## Background

Our robotics group studies how machines could inspect and maintain structures in space. For our own laboratory experiments we need a six-legged walking research robot that goes to a work site, looks at it closely and works there with small tools.

## Goals

- Use two tools at once on any side of the body while standing, and bring a tool to a point from more than one direction.
- Reach at least 250 mm from the shoulder, and hold 0.5 kg at one tool's tip at full reach.
- Move every limb joint at 45°/s.
- Drive small screws with 0.4 N m.
- Give a stereo view of the work all round the body, from 25° above level to 50° below.
- Let one person change tools by hand, any tool on any limb.
- Run for 1.5 hours on its own battery, at 21.6 V and an average draw of 52 W; a bench supply must also serve.
- Keep its posture when it is stopped or loses power.

## Constraints

- One robot a year.
- Mass 9 kg.
- Height at most 600 mm, with the cameras in any position.
- It walks along a lane 700 mm wide.
- Dry laboratory air and a flat floor.
- Our computer and frame grabber are PC/104 boards, 90.17 x 95.89 mm, on 15 mm spacers. Further boards should join the same stack.
- The maker is a small precision machine shop. It makes no moulds or dies for a single robot, and its press brake can't fold a channel that is deeper than it is wide.

# The design

**Legs that are also arms**

Two tools must work while the robot stands. I estimate 1.22 kg for a limb with its drives, so two arms on top of six legs would add 2.4 kg to a 9 kg robot, and would serve only the side they sit on. I make all six limbs equal instead: four stand, two work. Two rows of three would leave a blunt front and back, so I hang one limb under each side of a hexagonal deck, 330 mm across its corners.

Three joints place a tip but leave no choice of tool direction. I take four: a horizontal radial roll, then yaw, pitch and elbow. The first three axes meet in one point, 193 mm from the body's middle, which keeps the controller's geometry simple. The upper limb is 138 mm long and the tools end 146 to 158 mm beyond the elbow, so reach is 284 to 296 mm.

Now the loads. At 296 mm the payload asks 0.5 x 9.81 x 0.296 = 1.45 N m of the pitch joint. The upper limb (0.34 kg at 69 mm) and forearm (0.25 kg at about 210 mm) bring that to 2.2 N m. Rolled on its side, the limb asks the same of yaw. The elbow carries less. When walking on three feet, each takes about 33 N; with feet 42 mm outside the shoulders and half a 30 mm stride, pitch sees about 33 x 0.057 = 1.9 N m. For standing at work I estimate 2.1 N m at pitch and 3.5 N m at roll, still to be tested.

**Torque in a slim joint**

A 16 mm gearmotor alone, of the kind I use in the screwdriver, gives 0.8 N m at its peak. That is too little, so each limb joint gets a small gearmotor followed by a 100:1 strain-wave set.

| Joint | Needed | Motor at 45°/s | Set, rated / peak | Brake |
|---|---|---|---|---|
| Roll | 3.5 N m | 6.6 N m | 5 / 9 N m | 6 N m |
| Yaw, pitch, elbow | 2.2 N m | 2.7 N m | 2.4 / 4.8 N m | 2.6 N m |

The 14 mm motor's figure is 6.9 mN m x 6.6 x 100 x 0.6 = 2.7 N m. Size 8 sets suit three joints if the estimated masses hold, but roll needs size 11. A spring brake on each of the 24 limb motors is there to keep the posture without power.

The yaw joint also carries roll torque across its two bearings. They sit 11 mm apart, so 5 N m puts 455 N on each and the 9 N m peak 820 N, against a static rating of about 840 N. That margin is thin, and a pitch load at the same moment can use it up: with pitch at its 4.8 N m peak, at right angles to roll, the bearings see 10.2 N m and 927 N, which is too much. Before release the 7 mm spacer and its housing must get longer, or the roll motor's current limit must come down. The roll bearings are 8.5 mm apart; the left foot's 46 N at 100 mm puts about 560 N on the nearer one, to be checked against their rating.

At the reducers' outputs, pins carry the torque and screws only clamp. On a size 8 output, 4.8 N m over a 9 mm circle is 533 N on each 2.5 mm dowel, or 110 MPa. Size 11 loads its 2 mm dowels more: 9 N m over 12.5 mm is 720 N on each, or 230 MPa.

**Two motors in 138 mm**

Pitch and elbow motors both lie in the upper limb. Each is 61 mm long and starts 17.5 mm from its axis, so in line they would need 157 mm between axes. I lay them side by side in a flattened 36 x 25 mm tube, and 1:1 mitre gears turn the drive through the corner. The same gear housing closes both ends of the tube, turned end for end. Picked shims limit shaft and yoke float to 0.02 mm, so the mitre mesh stays where it was set.

**Seeing past the shoulders**

A camera mast in the middle would be simple. But the upright yaw motors end 382 mm above the floor, 193 mm out. Even from 560 mm, near the height limit, the line over a motor reaches the floor only about 625 mm out, beyond the limbs' 489 mm, so a motor can hide low work from one of the two lenses. I therefore let the stereo head travel round a 346 mm ring on six posts. Four spool rollers grip the ring's chamfers, two of them on eccentrics that take up play. A pinion drives a 280-tooth gear clamped between the ring's halves.

Tilt needs at most 0.6 kg x 9.81 x 13 mm = 0.08 N m, and its motor is rated at 0.3 N m. Pan has only friction and the cable's pull to overcome. Its 0.6 N m gives 3.4 N at the teeth, to be tested.

**Tools, power and wiring**

A tool is pushed in and twisted 60°, and a spring holds it in its notches. The spring gives 58 N when fitted, against about 53 N on a side foot, half the weight with the payload, so by these estimates a standing foot just doesn't ride up. The margin is thin: the fitted spring's force is to be measured, with thicker wire if it falls below the foot's load, and a hard step is to be tested. Every limb has the same ten-pole plug. The tools are foot cones with polyurethane tips, a screwdriver, a light and a close-up camera.

Ten boards share the stack: computer, frame grabber, head board, six limb boards and power board. Flat, they would rise 151 mm, above the ring and into the head cable's path, so they stand on edge. The battery holds 21.6 x 4 = 86 Wh. A switch selects battery or bench supply. The stop button cuts the motor rail, which shuts the brakes; logic stays alive and the joint angles are kept in memory.

Limb cables drop through a slot in the deck and hang with a spare turn for the roll. A rubber comb goes in after the plugs have passed. The head's cable arches from near the ring's axis, so no slip ring is needed.

**Six of each, and no moulds**

With one robot a year, I mill the limbs' housings, arms and yokes from 7075-T6, and turn cans and tool bodies from 6061-T6. The deck is milled 6061-T6 plate. Drawn tube of the upper limbs' section could need its own die, so I mill these 90 mm pieces from 6061-T6 bar, hollowing them from both ends. Track, posts and rollers are acetal, which is light and runs dry; the ring gear is hobbed. Brackets and the battery box are laser-cut, folded 5052-H32. The box's hood would be 96 mm deep and 77 mm wide, too deep for the brake, so I part it into a side and a cover. Motors, reducers, bearings, cameras, switches and battery are bought.

Arm and sleeve, yoke and sleeve, and yaw housing and arm have their dowel holes reamed together. They remain marked pairs, so a spare has to be reamed to its partner.

Assembly starts with the upper limbs and their two drives, then come the forearms with their tools, and then the yaw and roll drives that carry them. Complete limbs bolt under the deck, followed by comb, battery box, board stack and stop panel. The ring goes onto its posts and the head onto the ring. A limb comes off with four screws and its plugs, once the comb and whatever stands over its foot, such as the battery box, are out of the way. To renew the battery, the box cover and straps come off.

**What holds and what doesn't**

- Two tools on any side, with a choice of direction: four joints on six equal limbs provide it; balance is to be tested for each side. The controller must keep neighbouring limbs, ring and head apart, and beyond 128° of pitch a limb must first yaw aside.
- Reach 250 mm: met, 284 mm with the shortest tool.
- 0.5 kg at full reach: not yet shown at the joints. 2.2 N m is only 8% under the rated 2.4 N m and rests on estimated masses, so upper limb and forearm are to be weighed and the sum redone. Balance is to be tested: the weight starts only about 8 mm behind the side feet, so the body must first lean back 30 mm, which should leave about 20 mm.
- 45°/s: met by the motor figures above.
- Screwdriving at 0.4 N m: met, 0.5 N m rated.
- View: met, a full circle, 30° up and 60° down.
- Tool change by hand, any tool on any limb: met, with a push of 73 N.
- 1.5 hours at 21.6 V and 52 W: 86 / 52 = 1.65 hours by calculation; the average draw is to be tested. The bench supply is provided.
- Posture without power: to be tested. The brakes hold 2.6 and 6 N m against an estimated 2.1 and 3.5 N m in the stance, and 2.2 N m where a limb holds the payload at full reach.
- Mass 9 kg: missed. Six limbs at 1.22 kg, 1.1 kg of deck and ring, 1.2 kg of electronics and 0.6 kg of head make 10.2 kg. Before release, the parts we make must lose at least 10.2 - 9 = 1.2 kg between them and have their strength and stiffness worked out anew, or the buyer must agree to 10.2 kg. The model doesn't have this lightening yet and still shows the parts at their heavier weight. These masses are estimates, so the finished robot is to be weighed.
- Height 600 mm: met, 524 mm with the cameras fully up, and 567 mm for a limb stretched straight up.
- Lane 700 mm: met, about 610 mm over the elbows with a foot lifted.
- PC/104 stack: met for the ten boards, each 90.17 x 95.89 mm on 15 mm spacers. An eleventh has no room yet: the rear cleats would have to move back by 16.6 mm, and the stop panel clear of them and of the head's rollers.
- Dry laboratory: met with shielded bearings. There are no lip seals, so it mustn't work in wet or heavy dust.
- One a year, without moulds or deep folds: met, the deepest channel left is the box body, 96 mm deep and 106 mm wide.

design.py (build123d, millimetres) builds the pieces and their assembly, and ends with product, the parts list, where each made piece names the folder of its shop programs. Its other words: bodies: what moves as one, the first standing still; joins: how the copies of a body hold; joints: a tree, each at 0 in the pose drawn; couples: gears, screws, belts and cables; followers: pushed along until they touch; springs: their two ends; cables: drawn only; order: each copy with the way it comes from, and how far; show: about six seconds of the product at work; yearly: how many are made in a year; spec: the ratings, loads, sizes and flows of such a product; drives: what moves each axis; tools: tool points with their payload; balances: it walks, flies, swims or balances; tolerances: datums, sizes and fits that matter, by piece. Part 1 of 4:

FILE: design.py
"""A six-limbed walking and working robot with a stereo head that travels round a ring."""

import math
from collections import defaultdict
from functools import cache
from types import SimpleNamespace

from build123d import *


class Sizes(SimpleNamespace):
    """The named sizes of one part or drive."""

    __hash__ = object.__hash__


LEAD = 0.3  # lead-in on bores, spigots and shaft ends
SLIP = 0.02  # comes off a shaft that slides into its bore
PLUG_PLAY = 0.03  # comes off a can, cover or tool that plugs into a bore; all seats are masked for anodising
TIGHT = 0.04  # goes on a shaft that is pressed in
DOWEL_SEAT = {2: 1.98, 2.5: 2.48, 3: 2.98}  # reamed for m6 pins that are pressed in
PITCH = {1.6: 0.35, 2: 0.4, 2.5: 0.45, 3: 0.5, 4: 0.7}  # ISO 261 coarse threads
CLEAR = {1.6: 1.8, 2: 2.2, 2.5: 2.7, 3: 3.2, 4: 4.3}  # ISO 273 fine clearance holes
CAP_HEAD = {1.6: 3, 2: 3.8, 2.5: 4.5, 3: 5.5, 4: 7}  # ISO 4762 head diameters
SUNK_HEAD = 2.24  # ISO 10642 head, in thread diameters
SUNK_BY = 0.15  # countersunk heads lie this far under the face

# Deck, posts and ring
DECK_Z, DECK_R, DECK_T, DECK_CORNER = 312, 165, 5, 8
DECK_POCKET, DECK_POCKET_STEP, DECK_FLOOR = 19, 20.5, 0.8  # lightening pockets
DECK_EDGE, DECK_MOUTH = 0.3, 0.2  # the rim and the harness slot are broken on both faces, and the pockets and cells at their mouths
RIM_HOLES, RIM_HOLE_STEP, RIM_HOLE_D, RIM_HOLE_DEEP = 21, 7, 3, 1.2  # the row of cells in each edge
SLOT_AT, SLOT_L, SLOT_W = (24, -8), 116, 14  # harness slot
COMB_SQUEEZE = 0.3  # a side
COMB_HOLES = ((-2, 5.8, 2.5), (-2, -5.8, 2.5), (1, 0, 5))  # place and diameter of a limb's roll lead, yaw lead and harness
CLIPS, CLIP_W, CLIP_T, CLIP_LEG, WASHER_T = ((26, -76, -90, 5), (110, -88, 128, 8), (92, 76, 75, 8)), 10, 1.2, 8, 0.8  # P-clips: place, turn and cable
TIE_W, TIE_T, TIE_HEAD, SLEEVE_D = 2.5, 1, 4, 8  # cable ties round the sleeves at the deck's front
SLEEVE_TIES = ((-50, -124, 1, -0.3), (-8, -135, 1, 0), (50, -124, 1, 0.2), (76, -111, 1, 0.6))  # place, and the way that the sleeve runs
POST_R, POST_W, POST_H, POST_SEAT = 153, 12, 104, 1
RING_OD, RING_ID, RING_T, RING_EDGE = 346, 290, 7, 2.5
RING_POCKET_W, RING_POCKET_DEEP, RING_POCKET_ARC = 22, 5, 46  # lightening pockets
GEAR_T, MODULE, RING_TEETH, PINION_TEETH, BACKLASH = 2, 1.25, 280, 18, 0.15
GEAR_WINDOW_R, GEAR_WINDOW_W = 156, 14
RING_PIN_R, RING_DOWELS, RING_DOWEL_DEEP, RING_MAGNET_ANGLE, RING_MAGNET_L = 166, (90, 210, 330), 4.2, 270, 6
RING_DOWEL_L, RING_DOWEL_SLOT = 10, (5, 3.05)  # three radial slots centre each half of the track on the gear's dowels, and take up the scatter of their distances
INDEX_ANGLE, INDEX_Z, INDEX_D, INDEX_DEEP = 295, 4.7, 3, 1.6  # index hole in the ring's rim
RING_Z = DECK_Z + POST_H
RING_H = 2 * RING_T + GEAR_T
CORNERS = range(30, 390, 60)

# Limbs: the three shoulder axes meet in one point
SHOULDER_R, SHOULDER_DROP, UPPER_L = 193, 41, 138
TIP = {"cone": 153, "light": 146, "camera": 158, "driver": 152}  # elbow axis to the tool's tip
PAYLOAD = 0.5  # kg at a tool's tip
RANGE = {"roll": (-190, 190), "yaw": (-90, 90), "pitch": (-10, 170), "elbow": (-25, 120)}  # each alone; the controller keeps the limbs off each other and the ring
LIMBS = {  # place round the deck, then roll, yaw, pitch and elbow as it stands; None: the elbow sets the foot on the floor
    "right": (0, -11, -12, 72, None, "light"),
    "rear right": (60, -3, 15, 60, None, "cone"),
    "rear left": (120, 0, -10, 59, None, "cone"),
    "left": (180, -2, 25, 59, None, "cone"),
    "front left": (240, 72, -7, 10, 72, "driver"),
    "front right": (300, -74, 9, 6, 85, "camera"),
}

# Bought drive parts
RATIO = 100
SET_8 = Sizes(od=30, w=4, pcd=25.5, screw=2, hole=2.2, cup=15, pd=20.32, boss=12.5, boss_t=1.7, bore=5, boss_pcd=9, boss_hole=2.2, hub=8.3, hub_h=3.1, shaft=3,
              bolts=(60, 120, 240, 300), pins=(0, 180), pin=2.5)  # strain wave set 8; the dowels bear 110 MPa at peak torque
SET_11 = Sizes(od=40, w=5, pcd=35, screw=2.5, hole=2.9, cup=17.2, pd=27.94, boss=17.5, boss_t=2.3, bore=7, boss_pcd=12.5, boss_hole=2.4, hub=12.5, hub_h=3.6, shaft=4,
               bolts=range(0, 360, 60), pins=(30, 210), pin=2)  # strain wave set 11; the dowels bear 230 MPa at peak torque
# At 45 degrees a second the 14 mm motor turns 4950 rpm and gives 6.9 mN m x 6.6 x 100 x 0.6 = 2.7 N m; the 16 mm one 7500 rpm and 11.6 mN m x 10 x 100 x 0.57 = 6.6 N m.
# Their spring brakes hold 4 mN m x 6.6 x 100 = 2.6 N m and 6 mN m x 10 x 100 = 6 N m at the joint, before the gears' friction; the working stance asks 2.1 and 3.5 N m.
MOTOR_14 = Sizes(d=14, long=61, gearbox=15, brake=9, encoder=2, cap=13.4, pilot=6, shaft=3, shaft_l=12, screw=1.6, apart=9.5)
MOTOR_16 = Sizes(d=16, long=70, gearbox=20, brake=9, encoder=2, cap=15.4, pilot=8, shaft=4, shaft_l=13, screw=2, apart=12)
DRIVER_MOTOR = Sizes(**{**vars(MOTOR_16), "long": 52, "brake": 0, "encoder": 8, "pilot": 7, "screw": 1.6, "apart": 10.5})
TILT_MOTOR = Sizes(**{**vars(MOTOR_14), "d": 13, "long": 50, "gearbox": 24, "brake": 0, "encoder": 6, "cap": 12.4, "shaft_l": 21})
PAN_MOTOR = Sizes(d=26, long=17, gearbox=7, brake=0, encoder=6, cap=30, pilot=8, shaft=3, shaft_l=15, screw=2, apart=20)
MOTOR_PLAY, MOTOR_WEB, SHAFT_FLAT = 0.1, 2, 0.5
B6705 = Sizes(bore=25, od=32, w=4, inner=27.2, outer=29.8)
B6707 = Sizes(bore=35, od=44, w=5, inner=37.8, outer=41.2)
MR52 = Sizes(bore=2, od=5, w=2.5, inner=3, outer=4.1)
MR63 = Sizes(bore=3, od=6, w=2.5, inner=4, outer=5.1)
B688 = Sizes(bore=8, od=16, w=5, inner=10.6, outer=13.4)
BUSH = Sizes(bore=6, od=8, w=6)
CHEEK_SEAT, MR52_SEAT, MR63_SEAT, B688_SEAT = B6705.od - 0.02, MR52.od - 0.01, MR63.od - 0.01, B688.od - 0.01  # N7, for outer rings that are pressed in
MITRE = Sizes(module=0.5, teeth=20, face=2.5, hub=8, back=11, front=3.6, screw_at=9.2)
SENSOR_D, SENSOR_L, MAGNET_D, MAGNET_T, GLUE_HOLE = 3, 7, 3, 1.5, 3.1  # Hall home switch and its magnet
LEAD_HOLE, LINER_L, LINER_WALL = 4, 4, 0.4  # rubber liners in the holes that leads pass
CLAMP_T, CLAMP_PILOT = 4, 3.5  # tapped ring inside each flexspline

# Roll and yaw drives; z runs from the output's face toward the motor
PILOT_RING, HOUSING_GAP, SLEEVE_FLANGE, SPLINE_TURN, DOWEL_SHORT = 1.5, 0.5, 1.2, 15, 0.2
ROLL = Sizes(gear=SET_11, motor=MOTOR_16, bearing=B6707, od=48, long=31.5, steps=((48, 34), (28, 44), (19, 80)),
             floor=2.5, web=1.8, spacer=3.5, face=32.7, hub_way=1, screw=2.5, screw_z=27.5, clamp_screw=12, dowel=8, spline_screw=10, motor_screw=5)
YAW = Sizes(gear=SET_8, motor=MOTOR_14, bearing=B6705, od=36, long=29.5, steps=((36, 32), (18, 54), (16, 73)),
            floor=5, web=2, spacer=7, face=28, hub_way=-1, screw=2, screw_z=26.2, clamp_screw=12, dowel=10, spline_screw=8, motor_screw=4)  # bearings 11 apart: 455 N on each at rated roll torque
for drive in (ROLL, YAW):
    drive.second = PILOT_RING + drive.bearing.w + drive.spacer  # where the second bearing begins
    drive.top = drive.second + drive.bearing.w
    drive.seat = drive.floor + drive.gear.cup  # the circular spline's lower face
    drive.hub_z = drive.seat + (drive.gear.w + drive.hub_way * (drive.gear.w + drive.gear.hub_h)) / 2  # the yaw's wave generator has its hub inside the cup, which makes room for the brake
    drive.liner = drive.long - SENSOR_L - 1.5  # behind the home switch
    drive.cup_room = round(drive.gear.pd + 1.3, 1)
ROLL.cavity, YAW.cavity = ROLL.cup_room, 18  # in the can, between circular spline and motor
RIM_ROOM = 0.5  # the least room in a can past the flexspline's rim and the wave generator's face
CAN_SCREW_ANGLES, CAN_THREAD = (0, 180, 270), 4.6
FOOT_W, FOOT_L, FOOT_T, FOOT_WEB, FOOT_BLEND = 38, 49, 5, 12, 3.5
FOOT_SQUARE, FOOT_MIDDLE, ROLL_SENSOR_R = 30, 30, 28
FOOT_DOWEL_SLOT = (4, 2 + SLIP)  # a foot's first dowel places it in a reamed hole of the deck, and its second clocks it in a slot
FOOT_Y = SHOULDER_DROP - DECK_T
ARM_BACK, ARM_T, ARM_L, ARM_TOP_W, ARM_DISH, ARM_DISH_DEEP, ARM_DISH_R = 42, 7, 84, 32, 38, 3.5, 2
ARM_POCKET, ARM_POCKET_AT, ARM_POCKET_DEEP = (26, 40), 52, 5
STRUT_SCREW_Z, STRUT_SCREW_Y, STRUT_HEAD, STRUT_PAD, STRUT_TOP, STRUT_ROOT, STRUT_KNEE, STRUT_BLEND = 78, 5.5, 3, 12, 6.5, 22, (24.5, 32), 4.5
STRUT_DOWEL_Y = 12  # two dowels clock the yaw housing and carry the roll torque: 480 N on each at its peak
YAW_SENSOR_AT = (-16, -14)

# Pitch and elbow; z is the joint's axis, toward the drive cheek
BARREL_D, BARREL_W, NECK_L, NECK_BLEND = 34, 36, 24, 4.5
TUBE_W, TUBE_H, TUBE_WALL, TUBE_R, TUBE_TIE_X = 36, 25, 1, 8, 36
SPIGOT_L, SPIGOT_PLAY, TUBE_SCREW_X, TUBE_SCREW_Z = 10, 0.15, 29, 6
LANE, MOTOR_FACE, SENSOR_X = 7.5, 17.5, 20.5  # the two motors lie side by side in the tube
BEARING_Z, CUP_Z, COVER_D, COVER_T, COVER_RECESS, COVER_SCREW_Z, COVER_SCREW_ANGLES = 19, 23.5, 31, 5.5, 22, 15, (70, 250)
SHAFT_COLLAR, SHAFT_FLAT_L, KEY_HOLE, DRIVER_HOLE, CHEEK_DOWEL = 4, 2.6, 2.6, 3.3, 6
SHIM_T, SHAFT_FLOAT = 0.2, 0.02  # the input shaft's shim is picked to leave no more float than this, a ninth of what the mitre gears' backlash allows
IDLE_SHOULDER = BEARING_Z - SHIM_T  # a shim between it and the idle bearing is picked to take up the yoke's end float
BUNG_L, BUNG_OVER, BUNGS_SUNK = 3, (0.2, 0.6), (1.2, 0.2)  # tapered plugs in the gear housing's holes for driver and key, under the yoke's sweep
WINDOW, WINDOW_Z, WINDOW_R, PLUG_T, PLUG_SUNK = (7, 13), -5.8, 2, 1.5, 0.5
CHEEK_IN, CHEEK_T, CHEEK_R, YOKE_HALF, BRIDGE_IN, BRIDGE_OUT = 18.5, 6, 19, 20, 17.6, 22
DOME_D, DOME_H, DOME_RECESS, DOME_RECESS_DEEP = 34, 4, 14, 2.5
CHEEK_SCREWS, REBATE, CHEEK_RELIEF, MAGNET_X, HEAD_POCKET_DEEP = (-14, -8, 8, 14), 0.8, 1, 17, 2.2
WALL_END, WALL_HOLE, WALL_HOLE_Y = 3, 5, 10
GROMMET_HOLE, GROMMET_BORE, GROMMET_OD, GROMMET_LIP = 8, 5, 12, 1.8
CHEEK_OUT = CHEEK_IN + CHEEK_T
BRIDGE_MID = (BRIDGE_IN + BRIDGE_OUT) / 2
SPLINE_Z = CUP_Z - SET_8.cup
HUB_Z = SPLINE_Z - SET_8.w - SET_8.hub_h
SET_SCREWS_Z = (-LANE - MITRE.screw_at, HUB_Z + SET_8.hub_h / 2)  # of the mitre wheel and the wave generator
ROLL.screw_seat, YAW.screw_seat = ARM_DISH_DEEP - ARM_T, BRIDGE_IN - BRIDGE_OUT + HEAD_POCKET_DEEP  # under the heads of the output screws

# Forearm and tools; z runs from the elbow axis to the tip
PLATE_T, PLATE_LEAN, PLATE_LOBE = 2.5, 25, (29.5, 8)
PLATE_SCREWS = ((-13, -7), (-13, 7))
SOCKET_SCREWS = ((1, -7), (1, 7), (12, -9), (12, 9))
SOCKET_D, RIB_D, RIB_START, RIB_STEP, RIBS, COLLAR_D, SOCKET_END = 32, 35.5, 35, 3.4, 4, 38, 59.5
COLLAR_START = RIB_START + RIBS * RIB_STEP
BAYONET, SOCKET_FLOOR, LUG_Z, LUG_D, LUG_TIP, LUG_ANGLES, TWIST = 20, 35.5, 53, 3, 8.3, (90, 270), 60
PUSH, SHANK_L, WAY_W, WAY_FLOOR, SHANK_BORE, SHANK_ROOM = 2, 12.5, 3.4, 7, 11, 18
PLUNGER_L, PLUNGER_T, SPRING_D, SPRING_WIRE, SPRING_COILS, SPRING_FREE = 7, 1.5, 17, 1.6, 2.5, 20  # 58 N fitted, more than a foot carries, and 73 N pushed home
TOOL_D, TOOL_FLANGE = 30, 2.5
TOOL_PLUG, TOOL_PLUG_AT, TOOL_PLUG_LEAN = (20, 8, 6), (4, -31, -30), 45  # it hangs in the tool's lead, beside the elbow
TOOL_THREAD, TOOL_PITCH, THREAD_L, THREAD_RELIEF = 24, 1, 7.5, 2  # M24 x 1
TOOL_Z = SOCKET_END + PUSH + TOOL_FLANGE
CONE_ROOT, CONE_TIP, PAD_D, PAD_STEM = 11, 5, 5, (3, 4)
CONE_BORES = ((21, 24), (17, 36), (13, 48), (9, 60))
NECK_D, NECK_BAND, NOSE_D, NOSE_L, NOSE_TAPER, NOSE_TIP, TOOL_LEAD_Z, DRIVER_LEAD_Z = 27, 9, 33, 29, 10, 21, 14, 12
NECK_SCREWS = range(0, 360, 60)
MODULE_D, MODULE_L, GLASS_T, APERTURE, NOSE_LIP = 17, 44, 1.5, 14, 2.5
DRIVER_WAIST, DRIVER_BULB, DRIVER_L, DRIVER_WINDOW, DRIVER_NOSE_L, DRIVER_LAND, DRIVER_CURVE, DRIVER_TIP = (27, 16, 36), 33, 50, 9, 30, 5, 55, 11
DRIVER_TIP_L, DRIVER_NOSE_HOLES = 3, ((115, 13, 6, 13), (295, 13, 6, 13), (185, 15, 2, 12))  # angle, height, diameter, and radius of the floor
DRIVER_SPIGOT, DRIVER_SPIGOT_L, DRIVER_ROOM, DRIVER_FACE, OUTLET_D, OUTLET_L = 20, 11.5, 13.8, 60, 3.6, 1  # the motor's tail stays clear of the shank, and its lead leaves sideways
SPINDLE_COLLAR, SPINDLE_L, SPINDLE_SOCKET, SPINDLE_VENT, BIT_D, BIT_IN = (10.5, 1.5), 17.5, 9.5, 2, 3, 7
BIT_SEAT = BIT_D - 0.03  # reamed for the bit's h6 shank, which is pressed in

# Head; the carriage is drawn about the ring's axis, the cameras about their tilt axis
CARRIAGE_GAP, CARRIAGE_T, CARRIAGE_BRIDGE_T, TRUCK_X, TRUCK_W, TRUCK_LEG, TRUCK_DROP = 0.6, 9, 4, 41, 16, 7, 19.5
CARRIAGE_FRONT, CARRIAGE_BACK, CARRIAGE_BRIDGE = 192, 122, 144
ROLLER_R, ROLLER_WAIST, ROLLER_PIN, ROLLER_PIN_L, ECCENTRIC_D, THROW = 7, 7, 4, 16, 7, 0.5
SHELF_DROP, SHELF_T, PINION_W, PINION_HUB, PINION_HUB_L = 4, 2.5, 5, 16, 6
PINION_DROP = 0.5  # below the ring gear's middle, clear of the heads of the pan motor's screws
TILT_Y, TILT_Z, TILT, TILT_RANGE = 142, 488, 35, (-30, 60)
UPRIGHT_X, UPRIGHT_T, UPRIGHT_FRONT, UPRIGHT_HUB, UPRIGHT_FOOT, UPRIGHT_SLOT = 32, 10, 25, 7, (3, 19), 12.5
UPRIGHT_CHIN = ((25, -17), (12, -28), (-3, -30))
UPRIGHT_SCREWS, TILT_LEAD_SLOT = (7, 15), 4
TILT_SENSOR_R, TILT_SENSOR_OUT, TILT_LINER, TILT_MAGNET_ANGLE, TILT_HOME = 16, 3.5, 6, 50, 58  # home lies at the lower end of the range
CAMERA_X, CAMERA_W, CAMERA_H, CAMERA_R, CAMERA_WALL, HOOD_DEEP, HOOD_L, HOOD_STEP = 55, 55, 44, 6.5, 2.5, 26, 16, 0.8
CAMERA_AXIS, CAMERA_SCREWS, CAMERA_BACK_POCKET = 13, ((-1, -11), (-1, 11)), (30, 10, 15)
ROD_PLATE_T, INNER_PLATE_X, ROD_D, ROD_SQUARE, ROD_PLATE_WINDOW = 6, 16, 3, 32, 16
SCALLOP_D, SCALLOP_SIDE, SCALLOP_FRONT = 20, 4, 3  # between the rods, in the edges of the two outer plates
VENT_D, VENTS_Z = 2, (-10, 18)  # in the top and bottom of a camera housing
CAMERA_BOARD, CAMERA_HOLES, CAMERA_PILLAR, LENS_HOLDER = (42, 32), (36, 26), 3, 10
LOCK_RING_D, LOCK_RING_T = 16, 1.5  # jams a focused lens against its holder
CARRIAGE_Z = RING_Z + RING_H + CARRIAGE_GAP
PINION_SCREW_Z = -(PINION_W + PINION_HUB_L) / 2
PINION_Y = MODULE * (RING_TEETH + PINION_TEETH) / 2
ROLLERS = [(x, -math.sqrt(r * r - x * x)) for r in (RING_OD / 2 + ROLLER_R, RING_ID / 2 - ROLLER_R) for x in (-TRUCK_X, TRUCK_X)]

# Electronics, placed from the middle of the deck's top
BOARD_W, BOARD_H, BOARD_T, STANDOFF_L = 90.17, 95.89, 1.6, 15  # PC/104
BOARD_HOLES = ((5.08, 5.08), (85.09, 5.08), (8.89, 90.81), (82.55, 90.81))  # PC/104
STACK_AT, DRIVER_BOARDS = (-77, -95, 9), 7  # the head's board and the six limbs'
AXIS_PLUGS, BUS_PLUGS, PLUG_Z = (21, 39, 57, 75), (24, 49), BOARD_T + 3  # heights on a driver board's inner and outer edge
POWER_PLUGS, BRANCH_PLUGS = (18, 36, 75, 72), (18, 34)  # heights on the power board of first branch, pack, stop panel and computer, and of the other two branches
CLEAT_T, CLEAT_W, CLEAT_FOOT, CLEAT_H, CLEAT_HOLE = 1.5, 10, 18, 19, 13
BOX_AT, BOX_W, BOX_D, BOX_H, SHEET_T, BOX_PLAY, BOX_FOOT = (84, -9), 76, 106, 96, 1, 0.3, 12
COVER_SCREWS, BOX_LIP, LIP_SCREWS, CLINCH_HOLE = 72, 11, (-30, 30), 4.2
BATTERY, BATTERY_Y, STRAP_X, STRAP_W, STRAP_PLAY, FOAM_T, FOAM_SQUEEZE = (76, 66, 45), 4, (-29, 29), 14, 0.5, 3, 1
PACK_PLUG, PACK_PLUG_LIFT = (16, 26, 8), 5  # its stiff leads keep it clear of the cells
TERMINAL_X, TERMINAL_Z, TERMINAL_L, TERMINAL_W, TERMINAL_H = (-32, -21), 54, 76, 10, 12
BENCH_X, BENCH_Z = (4, 19), 86
CHARGE_AT, CHARGE_FACE, CHARGE_SCREWS, CHARGE_DEEP = (-9, 82), (10, 8), (-7.5, 7.5), 12
SWITCH_AT, BOX_GROMMET_AT, HEAD_CLIP_Z = (0, 78), (-12, 57), 88  # on the box's back and side
PANEL_AT, PANEL_W, PANEL_H, PANEL_FOOT, PANEL_TOP, PANEL_T, PANEL_CORNER = (20, 92), 36, 82, 32, 57, 3, 3  # the stop panel faces up, inside the ring and behind the box
PANEL_SCREWS, STOP_X, START_X, STOP_D, START_D, START_TRAVEL = ((-21, -10), (-21, 10)), 20, 47, 16, 12, 1.5
TOGGLE = Sizes(d=12, bush=12, case=(29, 17.5, 20), tabs=(-9.5, 0, 9.5), tab_l=8, pivot=7.8, ball=8.6, lever=18.7, tip=6, throw=13)
CARD, CARD_AT, CARD_PILLAR = (70, 26), (70, 88), 6
STACK_STEP = BOARD_T + STANDOFF_L
STACK_BACK = STACK_AT[1] + (DRIVER_BOARDS + 2) * STACK_STEP
CLEAT_SCREWS = [(STACK_AT[0] + x, y) for x, _ in BOARD_HOLES[:2] for y in (STACK_AT[1] - BOARD_T - CLEAT_HOLE, STACK_BACK + CLEAT_HOLE)]
BATTERY_Z = SHEET_T + FOAM_T - FOAM_SQUEEZE
STRAP_SCREW = BATTERY[1] / 2 + STRAP_PLAY + SHEET_T + BOX_FOOT / 2
COVER_SCREW = BOX_W / 2 + BOX_PLAY + SHEET_T + BOX_FOOT / 2 + 1
STRAP_SCREWS = [(x, BATTERY_Y + y) for x in STRAP_X for y in (-STRAP_SCREW, STRAP_SCREW)]
BOX_SCREWS = [(BOX_AT[0] + x, BOX_AT[1] + y) for x, y in STRAP_SCREWS]
BOX_SCREWS += [(BOX_AT[0] + x, BOX_AT[1] + y / 2) for x in (-COVER_SCREW, COVER_SCREW) for y in (-COVER_SCREWS, COVER_SCREWS)]

UP = (Align.CENTER, Align.CENTER, Align.MIN)
FLIP = Rot(180, 0, 0)


# ---------------------------------------------------------------- features


def facing(at, way):
    """A place whose z points along way."""
    return Plane(origin=at, z_dir=way).location


def radial(angle, r, z):
    """A place on a round wall, with z pointing outward."""
    return Rot(0, 0, angle) * Pos(r, 0, z) * Rot(0, 90, 0)


def circle_of(pcd, z, turn=0, angles=range(0, 360, 60)):
    """Places on a bolt circle."""
    return [Rot(0, 0, turn + a) * Pos(pcd / 2, 0, z) for a in angles]


def output_screws(gear, z):
    return circle_of(gear.boss_pcd, z, angles=gear.bolts)


def output_dowels(gear, z):
    return circle_of(gear.boss_pcd, z, angles=gear.pins)


def boss(d, z0, z1, mode=Mode.ADD):
    with Locations((0, 0, min(z0, z1))):
        Cylinder(d / 2, abs(z1 - z0), align=UP, mode=mode)


def bore(d, z0, z1):
    boss(d, z0, z1, Mode.SUBTRACT)


def mouth(d, z, way=1, size=LEAD):
    """The lead-in of a bore that opens at z toward way."""
    with Locations(Pos(0, 0, z) * (Rot() if way > 0 else FLIP) * Pos(0, 0, -size)):
        Cone(d / 2, d / 2 + size, size, align=UP, mode=Mode.SUBTRACT)


def drilled(places, d, depth):
    with Locations(*places):
        bore(d, -depth, 1)


def tapped(places, m, depth, blind=True):
    """Threads at their major diameter; the tap drill of a blind one runs on by two pitches."""
    drilled(places, m, depth)
    if blind:
        drilled(places, m - PITCH[m], depth + 2 * PITCH[m])


def countersunk(places, m, depth):
    """Clearance holes for ISO 10642 screws."""
    rim = SUNK_HEAD * m / 2 + SUNK_BY
    drilled(places, CLEAR[m], depth)
    with Locations(*places), Locations((0, 0, -rim)):
        Cone(0, rim + 0.3, rim + 0.3, align=UP, mode=Mode.SUBTRACT)


def section(*corners):
    """The half section of a turned piece, from corners (diameter, z) or (diameter, z, chamfer)."""
    points = []
    for k, (d, z, *cut) in enumerate(corners):
        here, beside = Vector(d / 2, z), (corners[k - 1], corners[(k + 1) % len(corners)])
        points += [here + (Vector(n[0] / 2, n[1]) - here).normalized() * cut[0] for n in beside] if cut else [here]
    with BuildSketch(Plane.XZ) as sketch:
        Polygon(*points, align=None)
    return sketch.sketch


def blend(sketch, r, *points):
    """Rounds the corners of a sketch that lie nearest to the points."""
    fillet([sketch.vertices().sort_by_distance((*p, 0))[0] for p in points], r)


def outline(plane, *corners):
    """A flat outline from corners (x, y) or (x, y, radius)."""
    with BuildSketch(plane) as sketch:
        Polygon(*[c[:2] for c in corners], align=None)
        for x, y, *r in corners:
            if r:
                blend(sketch, r[0], (x, y))
    return sketch.sketch


def tangent(r, x, y):
    """Where a line from (x, y), x > 0, touches the right side of a circle about the origin from above."""
    angle = math.atan2(y, x) - math.acos(r / math.hypot(x, y))
    return r * math.cos(angle), r * math.sin(angle)


def teardrop(plane, r, half, long, corner=0):
    """A round end about the origin whose straight flanks run to a square end at y = long."""
    x, y = tangent(r, half, long)
    with BuildSketch(plane) as sketch:
        with BuildLine():
            ThreePointArc((-x, y), (0, -r), (x, y))
            Polyline((x, y), (half, long), (-half, long), (-x, y))
        make_face()
        if corner:
            blend(sketch, corner, (half, long), (-half, long))
    return sketch.sketch


def folded(plane, t, *path):
    """The section of sheet that is folded square along a path, with an inner radius of one thickness; the metal lies left of the path."""
    points = [Vector(*p) for p in path]
    lefts = [Vector(0, 0, 1).cross((b - a).normalized()) * t for a, b in zip(points, points[1:])]
    near, far = [(*path[0],)], [tuple(points[0] + lefts[0])[:2]]
    for p, a, b in zip(points[1:], lefts, lefts[1:]):
        turns_left = a.cross(b).Z > 0
        near.append((p.X, p.Y, 2 * t if turns_left else t))
        far.append((*tuple(p + a + b)[:2], t if turns_left else 2 * t))
    return outline(plane, *near, path[-1], tuple(points[-1] + lefts[-1])[:2], *far[::-1])


def gear_outline(plane, teeth):
    """Involute teeth of 20 degrees, the first on x; each flank is one arc."""
    pitch, pressure = MODULE * teeth / 2, math.radians(20)
    base, tip, root = pitch * math.cos(pressure), pitch + MODULE, pitch - 1.25 * MODULE
    involute = lambda a: math.tan(a) - a
    half = lambda r: (math.pi * MODULE / 2 - BACKLASH) / (2 * pitch) + involute(pressure) - involute(math.acos(min(1, base / r)))
    spot = lambda r, k, side: (r * math.cos(2 * math.pi * k / teeth + side * half(r)), r * math.sin(2 * math.pi * k / teeth + side * half(r)))
    edges = []
    for k in range(teeth):
        edges += [Edge.make_three_point_arc(*[spot(r, k, -1) for r in (root, pitch, tip)]), Edge.make_line(spot(tip, k, -1), spot(tip, k, 1))]
        edges += [Edge.make_three_point_arc(*[spot(r, k, 1) for r in (tip, pitch, root)]), Edge.make_line(spot(root, k, 1), spot(root, k + 1, -1))]
    return plane * Face(Wire(edges))


def motor_screws(motor, z, way=1):
    """The two face screws of a gearmotor, on x."""
    return [facing((x * motor.apart / 2, 0, z), (0, 0, way)) for x in (-1, 1)]


# ---------------------------------------------------------------- deck, posts and ring

POSTS = [Rot(0, 0, a) * Pos(POST_R, 0, 0) for a in CORNERS]
FOOT_SCREWS = [(x * FOOT_SQUARE / 2, FOOT_MIDDLE + z * FOOT_SQUARE / 2) for x in (-1, 1) for z in (-1, 1)]
FOOT_DOWELS = [(x * FOOT_SQUARE / 2, FOOT_MIDDLE) for x in (-1, 1)]
CLIP_FRAMES = [Pos(x, y) * Rot(0, 0, turn) for x, y, turn, _ in CLIPS]
CLIP_SCREWS = [p * Pos(d / 2 + CLIP_LEG, 0) for p, (*_, d) in zip(CLIP_FRAMES, CLIPS)]
STOP_PANEL_SCREWS = [Pos(*PANEL_AT) * Pos(*p) for p in PANEL_SCREWS]
RING_PINS = [Rot(0, 0, a) * Pos(RING_PIN_R, 0) for a in RING_DOWELS]
RING_MAGNET = Rot(0, 0, RING_MAGNET_ANGLE) * Pos(RING_PIN_R, 0)
COMB_ROWS = [STACK_AT[1] + k * STACK_STEP - PLUG_Z for k in range(3, DRIVER_BOARDS + 2)]  # beside the six limbs' boards


def on_deck(spots):
    """Where holes of the six roll housings' feet lie on the deck."""
    return [Rot(0, 0, a - 30) * Pos(SHOULDER_R - ARM_BACK - z, -x, 0) for a in CORNERS for x, z in spots]


def deck_pockets():
    """A honeycomb of round pockets, left out wherever a hole, the slot or the rim is near."""
    holes = [p.position for p in on_deck(FOOT_SCREWS + FOOT_DOWELS) + CLIP_SCREWS + STOP_PANEL_SCREWS] + [Vector(*p) for p in CLEAT_SCREWS + BOX_SCREWS]
    grid = [Vector(DECK_POCKET_STEP * i * math.sqrt(0.75) + SLOT_AT[0], DECK_POCKET_STEP * (j + i / 2)) for i in range(-10, 11) for j in range(-13, 14)]
    inside = lambda p: all(p.dot(Vector(1, 0).rotate(Axis.Z, a - 30)) < DECK_R * math.sqrt(0.75) - DECK_POCKET / 2 - 2 for a in CORNERS)
    free = lambda p: all((p - h).length > DECK_POCKET / 2 + 4.3 for h in holes) and all((p - h.position).length > DECK_POCKET / 2 + POST_W * 0.75 for h in POSTS)
    off_slot = lambda p: abs(p.X - SLOT_AT[0]) > 1 or abs(p.Y - SLOT_AT[1]) > (SLOT_L + DECK_POCKET) / 2 + 2
    return [(p.X, p.Y) for p in grid if inside(p) and free(p) and off_slot(p)]


@cache
def make_deck():
    with BuildPart() as deck:
        with BuildSketch() as plate:
            sides = RegularPolygon(DECK_R + 1, 6, rotation=30)
            fillet(plate.vertices(), DECK_CORNER)
            with Locations(SLOT_AT):
                SlotOverall(SLOT_L, SLOT_W, rotation=90, mode=Mode.SUBTRACT)
        extrude(amount=-DECK_T)
        chamfer(deck.faces().filter_by(Plane.XY).edges(), DECK_EDGE)
        drilled(deck_pockets(), DECK_POCKET, DECK_T - DECK_FLOOR)
        with Locations(*deck_pockets()):
            mouth(DECK_POCKET, 0, size=DECK_MOUTH)
        rim = [Rot(0, 0, a - 30) * Pos(0, (k - RIM_HOLES // 2) * RIM_HOLE_STEP) * radial(0, sides.apothem, -DECK_T / 2) for a in CORNERS for k in range(RIM_HOLES)]
        drilled(rim, RIM_HOLE_D, RIM_HOLE_DEEP)
        with Locations(*rim):
            mouth(RIM_HOLE_D, 0, size=DECK_MOUTH)
        countersunk(on_deck(FOOT_SCREWS), 3, DECK_T)
        drilled(on_deck(FOOT_DOWELS[:1]), 2, DECK_T)
        with BuildSketch():
            with Locations(*on_deck(FOOT_DOWELS[1:])):
                SlotOverall(*FOOT_DOWEL_SLOT, rotation=90)
        extrude(amount=-DECK_T, mode=Mode.SUBTRACT)
        drilled(POSTS, CLEAR[4], DECK_T)
        tapped(CLEAT_SCREWS + BOX_SCREWS, 3, DECK_T, blind=False)
        tapped(CLIP_SCREWS + STOP_PANEL_SCREWS, 4, DECK_T, blind=False)
    return deck.part


@cache
def make_harness_comb():
    """The limbs' plugs pass the open slot, the leads are laid into the slits, and the comb is pushed in after them; it pulls out again by hand."""
    with BuildPart() as comb:
        with BuildSketch():
            SlotOverall(SLOT_L + 2 * COMB_SQUEEZE, SLOT_W + 2 * COMB_SQUEEZE, rotation=90)
            for x, y, d in COMB_HOLES:
                with Locations(*[(x, row + y - SLOT_AT[1]) for row in COMB_ROWS]):
                    Circle(d / 2, mode=Mode.SUBTRACT)
                    Rectangle(SLOT_W, 0.6 * d, align=(Align.MIN if x > 0 else Align.MAX, Align.CENTER), mode=Mode.SUBTRACT)
        extrude(amount=DECK_T)
    return comb.part


@cache
def make_post():
    with BuildPart() as post:
        with BuildSketch():
            Rectangle(POST_W, POST_W)
        extrude(amount=POST_H + POST_SEAT)
        tapped([Pos(0, 0, POST_H + POST_SEAT), FLIP], 4, 13)
    return post.part


def ring_slots(plane, r, wide):
    """Six arcs between the posts."""
    with BuildSketch(plane) as slots:
        for a in CORNERS:
            SlotArc(CenterArc((0, 0), r, a + 30 - RING_POCKET_ARC / 2, RING_POCKET_ARC), wide)
    return slots.sketch


def ring_half(inner):
    """One half of the track, from its outer face at z = 0 to the face on the gear; the rollers run on the two chamfers."""
    revolve(section((RING_ID, 0, RING_EDGE), (RING_OD, 0, RING_EDGE), (RING_OD, inner), (RING_ID, inner)), Axis.Z)
    face = Plane.XY.offset(inner)
    extrude(ring_slots(face, (RING_OD + RING_ID) / 4, RING_POCKET_W), -math.copysign(RING_POCKET_DEEP, inner), dir=(0, 0, 1), mode=Mode.SUBTRACT)
    with BuildSketch(face) as seats:
        with Locations(*RING_PINS):
            SlotOverall(*RING_DOWEL_SLOT)
    extrude(seats.sketch, -math.copysign(RING_DOWEL_DEEP, inner), dir=(0, 0, 1), mode=Mode.SUBTRACT)


@cache
def make_lower_ring():
    with BuildPart() as ring:
        ring_half(RING_T)
        with BuildSketch():  # seats that clock the posts, open to the inside
            with Locations(*POSTS), Locations((-POST_W / 2, 0)):
                Rectangle(2 * POST_W + 0.1, POST_W + 0.1)
            with Locations(*POSTS), Locations((POST_W / 2, POST_W / 2), (POST_W / 2, -POST_W / 2)):
                Circle(2)
        extrude(amount=POST_SEAT, mode=Mode.SUBTRACT)
        drilled([Pos(0, 0, RING_T) * p for p in POSTS], CLEAR[4], RING_T)
        drilled([radial(INDEX_ANGLE, RING_OD / 2, INDEX_Z)], INDEX_D, INDEX_DEEP)
    return ring.part


@cache
def make_upper_ring():
    with BuildPart() as ring:
        ring_half(-RING_T)
        countersunk(POSTS, 4, RING_T)
        drilled([Pos(0, 0, -RING_T) * RING_MAGNET * FLIP], GLUE_HOLE, RING_MAGNET_L + 0.1)  # the gear shuts the magnet in
    return ring.part


@cache
def make_ring_gear():
    with BuildPart() as gear:
        extrude(gear_outline(Plane.XY, RING_TEETH), GEAR_T)
        bore(RING_ID + 1, 0, GEAR_T)
        extrude(ring_slots(Plane.XY, GEAR_WINDOW_R, GEAR_WINDOW_W), GEAR_T, dir=(0, 0, 1), mode=Mode.SUBTRACT)
        drilled([Pos(0, 0, GEAR_T) * p for p in POSTS], CLEAR[4], GEAR_T)
        drilled([Pos(0, 0, GEAR_T) * p for p in RING_PINS], DOWEL_SEAT[3], GEAR_T)
    return gear.part


# ---------------------------------------------------------------- roll and yaw drives


def bearing_bore(drive):
    """A housing's bore for both bearings and the can, with a lip at the output and three screws into the can."""
    bore(drive.bearing.outer, 0, PILOT_RING)
    bore(drive.bearing.od, PILOT_RING, drive.long)
    mouth(drive.bearing.od, drive.long)
    countersunk([radial(a, drive.od / 2, drive.screw_z) for a in CAN_SCREW_ANGLES], drive.screw, 3)


def output_holes(gear, z0, z1, pressed=True):
    """The pilot, the screws that pass into a flexspline's clamp ring, and the two dowels that carry its torque."""
    bore(gear.bore, z0, z1)
    with Locations(*output_screws(gear, 0)):
        bore(CLEAR[2], z0, z1)
    with Locations(*output_dowels(gear, 0)):
        bore(DOWEL_SEAT[gear.pin] if pressed else gear.pin, z0, z1)


def pilot_ring(bearing):
    """The ring on an output that centres the sleeve and bears on the inner ring."""
    boss(bearing.inner, 0, PILOT_RING)
    bore(bearing.bore, 0, PILOT_RING)
    mouth(bearing.bore, PILOT_RING)


def sleeve(drive):
    b, top, floor = drive.bearing, drive.top + SLEEVE_FLANGE, drive.web
    with BuildPart() as part:
        revolve(section((0, 0), (b.bore - SLIP / 2, 0, LEAD), (b.bore - SLIP / 2, drive.top), (b.inner, drive.top), (b.inner, top, LEAD),
                        (drive.cup_room, top, LEAD), (drive.cup_room, floor), (0, floor)), Axis.Z)
        boss(drive.gear.boss, floor, drive.floor)
        output_holes(drive.gear, 0, drive.floor, pressed=False)
    return part.part


def spacer(drive):
    """Lies between the outer rings; it is faced to suit, for a light preload."""
    b = drive.bearing
    with BuildPart() as part:
        revolve(section((b.outer, 0), (b.od - 0.1, 0, 0.2), (b.od - 0.1, drive.spacer, 0.2), (b.outer, drive.spacer)), Axis.Z)
    return part.part


def can(drive):
    """Holds the gearmotor and the circular spline; its skirt clamps the outer rings."""
    gear, motor, plug = drive.gear, drive.motor, drive.bearing.od - PLUG_PLAY
    spline_top, web, end = drive.seat + gear.w, drive.face - MOTOR_WEB, drive.steps[-1][1]
    steps, z = [], drive.long
    for d, to in drive.steps:
        steps, z = steps + [(d, z), (d, to, 0.5)], to
    with BuildPart() as part:
        revolve(section((gear.od, drive.top, 0.2), (plug, drive.top, LEAD), (plug, drive.long), *steps, (motor.d + MOTOR_PLAY, end, LEAD), (motor.d + MOTOR_PLAY, drive.face),
                        (motor.pilot, drive.face), (motor.pilot, web), (drive.cavity, web), (drive.cavity, spline_top), (gear.od, spline_top)), Axis.Z)
        bore(drive.cup_room, spline_top, spline_top + RIM_ROOM)
        drilled(motor_screws(motor, web, -1), CLEAR[motor.screw], MOTOR_WEB)
        tapped([p * FLIP for p in circle_of(gear.pcd, spline_top, SPLINE_TURN)], gear.screw, drive.spline_screw - gear.w + 0.6)
        tapped([radial(a, plug / 2, drive.screw_z) for a in CAN_SCREW_ANGLES], drive.screw, CAN_THREAD)
        drilled([radial(90, plug / 2, drive.hub_z + 0.2)], KEY_HOLE, (plug - drive.cavity) / 2 + 1)  # to the wave generator's set screw
    return part.part


def clamp_ring(gear):
    """Lies in the cup's bottom, takes its screws and centres it on the output; size 8 has a seat for an input shaft's bearing."""
    with BuildPart() as part:
        revolve(section((0, -CLAMP_PILOT), (gear.bore - SLIP, -CLAMP_PILOT, LEAD), (gear.bore - SLIP, 0), (gear.boss - 0.1, 0, LEAD), (gear.boss - 0.1, CLAMP_T, LEAD), (0, CLAMP_T)), Axis.Z)
        if gear is SET_8:
            bore(MR52_SEAT, CLAMP_T - MR52.w, CLAMP_T)
            bore(MR52.outer, CLAMP_T - MR52.w - 0.3, CLAMP_T)
            mouth(MR52_SEAT, CLAMP_T, size=0.2)
        tapped(output_screws(gear, CLAMP_T), 2, CLAMP_T, blind=False)
    return part.part


@cache
def make_roll_housing():
    with BuildPart() as housing:
        with BuildSketch(Plane.XY.offset(HOUSING_GAP)) as profile:
            Circle(ROLL.od / 2)
            Rectangle(FOOT_WEB, FOOT_Y, align=(Align.CENTER, Align.MIN))
            with Locations((0, FOOT_Y - FOOT_T / 2)):
                Rectangle(FOOT_W, FOOT_T)
            blend(profile, FOOT_BLEND, *[(x * FOOT_WEB / 2, y) for x in (-1, 1) for y in (FOOT_Y - FOOT_T, ROLL.od / 2)])
        extrude(amount=ROLL.long - HOUSING_GAP)
        with BuildSketch(Plane.XY.offset(ROLL.long)):
            with Locations((0, FOOT_Y - FOOT_T / 2)):
                Rectangle(FOOT_W, FOOT_T)
        extrude(amount=FOOT_L - ROLL.long)
        bearing_bore(ROLL)
        tapped([facing((x, FOOT_Y, z), (0, 1, 0)) for x, z in FOOT_SCREWS], 3, FOOT_T + 0.5, blind=False)
        drilled([facing((x, FOOT_Y, z), (0, 1, 0)) for x, z in FOOT_DOWELS], DOWEL_SEAT[2], FOOT_T + 0.5)
        drilled([Pos(0, ROLL_SENSOR_R, ROLL.long)], GLUE_HOLE, ROLL.long)
    return housing.part


@cache
def make_roll_sleeve():
    return sleeve(ROLL)


@cache
def make_roll_spacer():
    return spacer(ROLL)


@cache
def make_roll_can():
    return can(ROLL)


@cache
def make_roll_clamp_ring():
    return clamp_ring(SET_11)


@cache
def make_roll_arm():
    with BuildPart() as arm:
        extrude(teardrop(Plane.XY, ROLL.od / 2, ARM_TOP_W / 2, ARM_L, 3), -ARM_T)
        bore(ARM_DISH, -ARM_T, ARM_DISH_DEEP - ARM_T)
        fillet(arm.edges(Select.LAST).filter_by(GeomType.CIRCLE).sort_by(Axis.Z)[-1], ARM_DISH_R)
        with BuildSketch(Plane.XY.offset(-ARM_T)):
            with Locations((0, ARM_POCKET_AT)):
                RectangleRounded(*ARM_POCKET, 5)
        extrude(amount=ARM_POCKET_DEEP, mode=Mode.SUBTRACT)
        pilot_ring(ROLL.bearing)
        output_holes(SET_11, -ARM_T, 0)
        drilled([(0, ROLL_SENSOR_R)], GLUE_HOLE, MAGNET_T)
        bolts = [(x, STRUT_SCREW_Z) for x in (-STRUT_SCREW_Y, STRUT_SCREW_Y)]
        drilled(bolts, CLEAR[3], ARM_T)
        drilled(bolts, 6, STRUT_HEAD)
        drilled([(x, STRUT_SCREW_Z) for x in (-STRUT_DOWEL_Y, STRUT_DOWEL_Y)], DOWEL_SEAT[3], ARM_T)
    return arm.part


YAW_FRAME = Pos(0, 0, BRIDGE_OUT) * Rot(0, 0, 90)


@cache
def make_yaw_housing():
    """Drawn about the shoulder's centre: x points outward, z is the yaw axis."""
    back, low, high = ARM_T - ARM_BACK, BRIDGE_OUT + HOUSING_GAP, BRIDGE_OUT + YAW.long
    with BuildPart() as housing:
        extrude(teardrop(Plane(YAW_FRAME), YAW.od / 2, ARM_TOP_W / 2, -back), ARM_L - BRIDGE_OUT)
        side = outline(Plane.XZ, (YAW.od, low), (YAW.od, high), (-STRUT_ROOT, high, STRUT_BLEND), (back + STRUT_TOP, ARM_L), (back, ARM_L),
                       (back, ARM_L - STRUT_PAD), (-STRUT_KNEE[0], STRUT_KNEE[1]), (-STRUT_ROOT, low))
        extrude(side, YAW.od, both=True, mode=Mode.INTERSECT)
        with Locations(YAW_FRAME):
            bearing_bore(YAW)
        tapped([facing((back, y, STRUT_SCREW_Z), (-1, 0, 0)) for y in (-STRUT_SCREW_Y, STRUT_SCREW_Y)], 3, 9, blind=False)
        drilled([facing((back, y, STRUT_SCREW_Z), (-1, 0, 0)) for y in (-STRUT_DOWEL_Y, STRUT_DOWEL_Y)], 3, 9)
        drilled([(*YAW_SENSOR_AT, high)], GLUE_HOLE, high)
    return housing.part


@cache
def make_yaw_sleeve():
    return sleeve(YAW)


@cache
def make_yaw_spacer():
    return spacer(YAW)


@cache
def make_yaw_can():
    return can(YAW)


@cache
def make_clamp_ring():
    return clamp_ring(SET_8)


# ---------------------------------------------------------------- pitch and elbow


def dome_radius():
    """Of the sphere through the dome's foot and the rim of its recess, and how far its centre lies behind the cheek's face."""
    behind = ((DOME_D / 2) ** 2 - (DOME_RECESS / 2) ** 2 - DOME_H ** 2) / (2 * DOME_H)
    return math.hypot(DOME_D / 2, behind), behind


def cheek(plane):
    """A domed cheek with its bearing seat, on the side to which the plane's z points."""
    radius, behind = dome_radius()
    extrude(teardrop(plane.offset(CHEEK_IN), CHEEK_R, YOKE_HALF, BRIDGE_OUT), CHEEK_T, dir=plane.z_dir)
    with Locations(plane):
        with Locations((0, 0, CHEEK_OUT - behind)):
            Sphere(radius, math.degrees(math.asin(behind / radius)), 90, align=None)
        bore(DOME_RECESS, CHEEK_OUT + DOME_H - DOME_RECESS_DEEP, CHEEK_OUT + 2 * DOME_H)
        bore(CHEEK_SEAT, CHEEK_IN, BEARING_Z + B6705.w)
        bore(B6705.outer, CHEEK_IN, BEARING_Z + B6705.w + CHEEK_RELIEF)
        mouth(CHEEK_SEAT, CHEEK_IN, -1)


def yoke(*bridge):
    """The idle cheek, and a bridge of the given section that ends in the drive cheek's rebate."""
    cheek(Plane.XY.rotated((0, 180, 0)))
    extrude(outline(Plane.XY.offset(-CHEEK_IN), *bridge), 2 * CHEEK_IN + REBATE, dir=(0, 0, 1))
    tapped([(x, BRIDGE_MID, CHEEK_IN + REBATE) for x in CHEEK_SCREWS], 2, 5.4)


def flank(y):
    """Half the width of a cheek at the height y."""
    x0, y0 = tangent(CHEEK_R, YOKE_HALF, BRIDGE_OUT)
    return x0 + (YOKE_HALF - x0) * (y - y0) / (BRIDGE_OUT - y0)


BRIDGE = ((flank(BRIDGE_IN), BRIDGE_IN), (YOKE_HALF, BRIDGE_OUT), (-YOKE_HALF, BRIDGE_OUT))
SHOULDER_YOKE_FRAME = Plane(origin=(0, 0, 0), x_dir=(-1, 0, 0), z_dir=(0, 1, 0)).location
ELBOW_YOKE_FRAME = Rot(0, -PLATE_LEAN, 0) * Plane(origin=(0, 0, 0), x_dir=(0, 0, -1), z_dir=(0, -1, 0)).location
SHOULDER_MAGNETS = [SHOULDER_YOKE_FRAME.inverse() * Pos(*YAW_SENSOR_AT, BRIDGE_OUT), facing((-MAGNET_X, BRIDGE_IN, LANE), (0, -1, 0))]
ELBOW_MAGNET = facing((MAGNET_X, BRIDGE_IN, LANE), (0, -1, 0))

@cache
def make_drive_cheek():
    with BuildPart() as part:
        cheek(Plane.XY)
        boss(SET_8.boss, CUP_Z, CHEEK_OUT)
        output_holes(SET_8, CUP_Z, CHEEK_OUT + DOME_H)
        with Locations((0, BRIDGE_IN, CHEEK_IN)):
            Box(3 * YOKE_HALF, BRIDGE_OUT, REBATE, align=(Align.CENTER, Align.MIN, Align.MIN), mode=Mode.SUBTRACT)
        drilled([(x, BRIDGE_MID, CHEEK_OUT) for x in CHEEK_SCREWS], CLEAR[2], CHEEK_T)
    return part.part


@cache
def make_shoulder_yoke():
    with BuildPart() as part:
        yoke(*BRIDGE, (-flank(BRIDGE_IN), BRIDGE_IN))
        with Locations(SHOULDER_YOKE_FRAME.inverse() * YAW_FRAME):
            pilot_ring(YAW.bearing)
            output_holes(SET_8, BRIDGE_IN - BRIDGE_OUT, 0)
            bore(DOME_RECESS, BRIDGE_IN - BRIDGE_OUT, BRIDGE_IN - BRIDGE_OUT + HEAD_POCKET_DEEP)
        drilled(SHOULDER_MAGNETS, GLUE_HOLE, MAGNET_T)
    return part.part


@cache
def make_elbow_yoke():
    with BuildPart() as part:
        yoke(*BRIDGE, (-flank(WALL_END), WALL_END), (-BRIDGE_IN, WALL_END), (-BRIDGE_IN, BRIDGE_IN, NECK_BLEND))
        with Locations((-YOKE_HALF, BRIDGE_IN, CHEEK_IN)):  # the wall stops short of the drive cheek
            Box(2 * YOKE_HALF, 2 * BRIDGE_OUT, REBATE, align=(Align.CENTER, Align.MAX, Align.MIN), mode=Mode.SUBTRACT)
        countersunk([facing((x, BRIDGE_IN, z), (0, -1, 0)) for x, z in SOCKET_SCREWS], 2.5, BRIDGE_OUT - BRIDGE_IN)
        tapped([facing((x, BRIDGE_OUT, z), (0, 1, 0)) for x, z in PLATE_SCREWS], 2.5, 5, blind=False)
        drilled([ELBOW_MAGNET], GLUE_HOLE, MAGNET_T)
        drilled([facing((-YOKE_HALF, WALL_HOLE_Y, 0), (-1, 0, 0))], WALL_HOLE, 3)
    return part.part


TUBE_SCREWS = [(side, z) for side in (-1, 1) for z in (-TUBE_SCREW_Z, TUBE_SCREW_Z)]
MOTOR_FRAME = Plane(origin=(MOTOR_FACE, 0, -LANE), x_dir=(0, 1, 0), z_dir=(-1, 0, 0)).location
JOURNAL = B6705.bore - SLIP
DRIVER_HOLES = [MOTOR_FRAME * p for p in motor_screws(MOTOR_14, MOTOR_FACE + BARREL_D / 2)]  # to the motor's screws
CAM_KEY_HOLE = radial(270, BARREL_D / 2, SET_SCREWS_Z[1])  # to the wave generator's set screw


@cache
def make_gear_housing():
    """The neck points along x; -y is the limb's upper side."""
    half, inside = BARREL_W / 2, TUBE_WALL + SPIGOT_PLAY
    with BuildPart() as housing:
        with BuildSketch() as profile:
            Circle(BARREL_D / 2)
            Rectangle(NECK_L, TUBE_H, align=(Align.MIN, Align.CENTER))
            blend(profile, NECK_BLEND, (TUBE_H / 2, TUBE_H / 2), (TUBE_H / 2, -TUBE_H / 2))
        extrude(amount=half, both=True)
        with BuildSketch(Plane.YZ.offset(NECK_L)):
            RectangleRounded(TUBE_H - 2 * inside, TUBE_W - 2 * inside, TUBE_R - inside)
        extrude(amount=SPIGOT_L)
        chamfer(housing.faces().sort_by(Axis.X)[-1].edges(), 0.5)
        revolve(section((0, half), (B6705.inner, half), (B6705.inner, BEARING_Z), (JOURNAL, BEARING_Z), (JOURNAL, BEARING_Z + B6705.w, LEAD), (0, BEARING_Z + B6705.w)), Axis.Z)
        bore(YAW.cup_room, -half, CUP_Z)
        bore(SET_8.od, -half, SPLINE_Z)
        bore(COVER_D, -half, COVER_T - half)
        mouth(COVER_D, -half, -1)
        mouth(SET_8.od, COVER_T - half, -1, 0.1)
        countersunk([radial(a, BARREL_D / 2, -COVER_SCREW_Z) for a in COVER_SCREW_ANGLES], 2, 3)
        tapped([p * FLIP for p in circle_of(SET_8.pcd, SPLINE_Z)], 2, 4.6)
        with Locations(MOTOR_FRAME):
            bore(MOTOR_14.d + MOTOR_PLAY, -NECK_L, 0)
            bore(MOTOR_14.pilot, 0, 2 * MOTOR_WEB)
            drilled(motor_screws(MOTOR_14, MOTOR_WEB), CLEAR[1.6], MOTOR_WEB)
        drilled(DRIVER_HOLES, DRIVER_HOLE, MOTOR_FACE + BARREL_D / 2 - MOTOR_WEB)
        drilled([CAM_KEY_HOLE], KEY_HOLE, BUNG_L)
        drilled([facing((NECK_L + SPIGOT_L, 0, LANE), (1, 0, 0))], MOTOR_14.d + MOTOR_PLAY, NECK_L + SPIGOT_L - MOTOR_FACE)
        drilled([facing((SENSOR_X, -TUBE_H / 2, LANE), (0, -1, 0))], GLUE_HOLE, TUBE_H)
        tapped([facing((TUBE_SCREW_X, side * TUBE_H / 2, z), (0, side, 0)) for side, z in TUBE_SCREWS], 2.5, 8, blind=False)
        with BuildSketch(Plane.XZ.offset(BARREL_D / 2)):  # for setting the mitre gears' mesh; on their side of the barrel in every joint
            with Locations((0, WINDOW_Z)):
                RectangleRounded(*WINDOW, WINDOW_R)
        extrude(amount=-4, mode=Mode.SUBTRACT)
    return housing.part


@cache
def make_gear_cover():
    """Slides into the gear housing, where two screws hold it; it carries the idle bearing outside and the input shaft's bearing inside."""
    half, end, plug = BARREL_W / 2, BEARING_Z + B6705.w, COVER_D - PLUG_PLAY
    with BuildPart() as cover:
        revolve(section((COVER_RECESS, half - COVER_T, LEAD), (plug, half - COVER_T, 0.2), (plug, half), (B6705.inner, half), (B6705.inner, IDLE_SHOULDER),
                        (JOURNAL, IDLE_SHOULDER), (JOURNAL, end, LEAD), (0, end), (0, BEARING_Z), (COVER_RECESS, BEARING_Z)), Axis.Z)
        tapped([radial(-a, plug / 2, COVER_SCREW_Z) for a in COVER_SCREW_ANGLES], 2, (plug - COVER_RECESS) / 2 + 0.5, blind=False)
        bore(MR52_SEAT, BEARING_Z, BEARING_Z + MR52.w)
        bore(MR52.outer, BEARING_Z, BEARING_Z + MR52.w + 0.3)
        mouth(MR52_SEAT, BEARING_Z, -1, 0.2)
        drilled([(x, 0, end) for x in (-MITRE.screw_at, MITRE.screw_at)], KEY_HOLE, B6705.w)  # to the pinion's set screw, either way round; the idle cheek and its bearing shut them
    return cover.part


SHAFT_START, SHAFT_END = SHIM_T + SHAFT_FLOAT - BEARING_Z, CUP_Z - SET_8.boss_t - CLAMP_T


@cache
def make_input_shaft():
    """Its collar spaces the mitre gear and the wave generator, whose set screws bear on flats.
    Its shoulders lie on the clamp ring's bearing and, through a shim, on the cover's: they take the thrust either way."""
    seat, gear = SET_8.shaft - SLIP / 2, -LANE - MITRE.front
    with BuildPart() as shaft:
        revolve(section((0, -BEARING_Z - MR52.w), (MR52.bore, -BEARING_Z - MR52.w, 0.2), (MR52.bore, SHAFT_START), (seat, SHAFT_START), (seat, gear), (SHAFT_COLLAR, gear),
                        (SHAFT_COLLAR, HUB_Z), (seat, HUB_Z), (seat, SHAFT_END), (MR52.bore, SHAFT_END), (MR52.bore, SHAFT_END + MR52.w, 0.2), (0, SHAFT_END + MR52.w)), Axis.Z)
        with Locations(*[(0, SHAFT_FLAT - SET_8.shaft / 2, z) for z in SET_SCREWS_Z]):
            Box(SHAFT_COLLAR, SHAFT_COLLAR, SHAFT_FLAT_L, align=(Align.CENTER, Align.MAX, Align.CENTER), mode=Mode.SUBTRACT)
    return shaft.part


@cache
def make_window_plug():
    with BuildPart() as plug:
        with BuildSketch():
            RectangleRounded(WINDOW[0] + 0.3, WINDOW[1] + 0.3, WINDOW_R + 0.15)
        extrude(amount=PLUG_T)
    return plug.part


@cache
def make_upper_tube():
    """Drawn in the limb: x from the shoulder's centre to the elbow."""
    with BuildPart() as tube:
        with BuildSketch(Plane.YZ.offset(NECK_L)):
            RectangleRounded(TUBE_W, TUBE_H, TUBE_R)
            RectangleRounded(TUBE_W - 2 * TUBE_WALL, TUBE_H - 2 * TUBE_WALL, TUBE_R - TUBE_WALL, mode=Mode.SUBTRACT)
        extrude(amount=UPPER_L - 2 * NECK_L)
        drilled([(x, y, TUBE_H / 2) for x in (TUBE_SCREW_X, UPPER_L - TUBE_SCREW_X) for y in (-TUBE_SCREW_Z, TUBE_SCREW_Z)], CLEAR[2.5], TUBE_H)
        drilled([Pos(UPPER_L / 2, 0, -TUBE_H / 2) * FLIP], GROMMET_HOLE, 2 * TUBE_WALL)
    return tube.part


# ---------------------------------------------------------------- forearm and tools

TOOL_FRAME = Rot(0, 90, 0)
PLATE_FRAME = Rot(0, -PLATE_LEAN, 0) * Pos(0, 0, BRIDGE_OUT)
LUGS = [radial(a, COLLAR_D / 2, LUG_Z) for a in LUG_ANGLES]


@cache
def make_elbow_plate():
    x, y = PLATE_LOBE
    with BuildPart() as plate:
        extrude(outline(Plane.XY, (-YOKE_HALF, -CHEEK_OUT, 1), (YOKE_HALF, -CHEEK_OUT, 3), (x, -y, 8), (x, y, 8), (YOKE_HALF, CHEEK_OUT, 3), (-YOKE_HALF, CHEEK_OUT, 1)), PLATE_T)
        drilled([(*p, PLATE_T) for p in PLATE_SCREWS + SOCKET_SCREWS], CLEAR[2.5], PLATE_T)
    return plate.part


@cache
def make_tool_socket():
    ribs = [corner for k in range(RIBS) for z in [RIB_START + k * RIB_STEP] for corner in ((SOCKET_D, z), (RIB_D, z, 0.4), (RIB_D, z + RIB_STEP / 2, 0.4), (SOCKET_D, z + RIB_STEP / 2))]
    with BuildPart() as socket:
        revolve(section((0, 0), (SOCKET_D, 0), *ribs, (SOCKET_D, COLLAR_START), (COLLAR_D, COLLAR_START, 0.5), (COLLAR_D, SOCKET_END, 1),
                        (BAYONET, SOCKET_END, 0.5), (BAYONET, SOCKET_FLOOR), (0, SOCKET_FLOOR)), Axis.Z)  # bayonet bore 20 H8
        split(bisect_by=Plane(PLATE_FRAME).offset(PLATE_T))
        tapped([PLATE_FRAME * Pos(x, y, PLATE_T) * FLIP for x, y in SOCKET_SCREWS], 2.5, 6.2)
        drilled(LUGS, DOWEL_SEAT[LUG_D], (COLLAR_D - BAYONET) / 2 + 1)
    return socket.part


@cache
def make_plunger():
    with BuildPart() as plunger:
        revolve(section((0, 0), (BAYONET - 0.2, 0, 0.5), (BAYONET - 0.2, -PLUNGER_L, 0.5), (SPRING_D + 0.5, -PLUNGER_L, LEAD), (SPRING_D + 0.5, -PLUNGER_T), (0, -PLUNGER_T)), Axis.Z)
    return plunger.part


SPRING_L = SOCKET_END + PUSH - SHANK_L - PLUNGER_T - SOCKET_FLOOR


@cache
def make_plunger_spring():
    with BuildPart() as spring:
        boss(SPRING_D, 0, SPRING_L)
        bore(SPRING_D - 2 * SPRING_WIRE, 0, SPRING_L)
    return spring.part


def stud(z):
    """Corners of the tools' outside thread, from its shoulder at z."""
    return (TOOL_THREAD - 1.6, z), (TOOL_THREAD - 1.6, z + THREAD_RELIEF), (TOOL_THREAD, z + THREAD_RELIEF), (TOOL_THREAD, z + THREAD_L, 0.7)
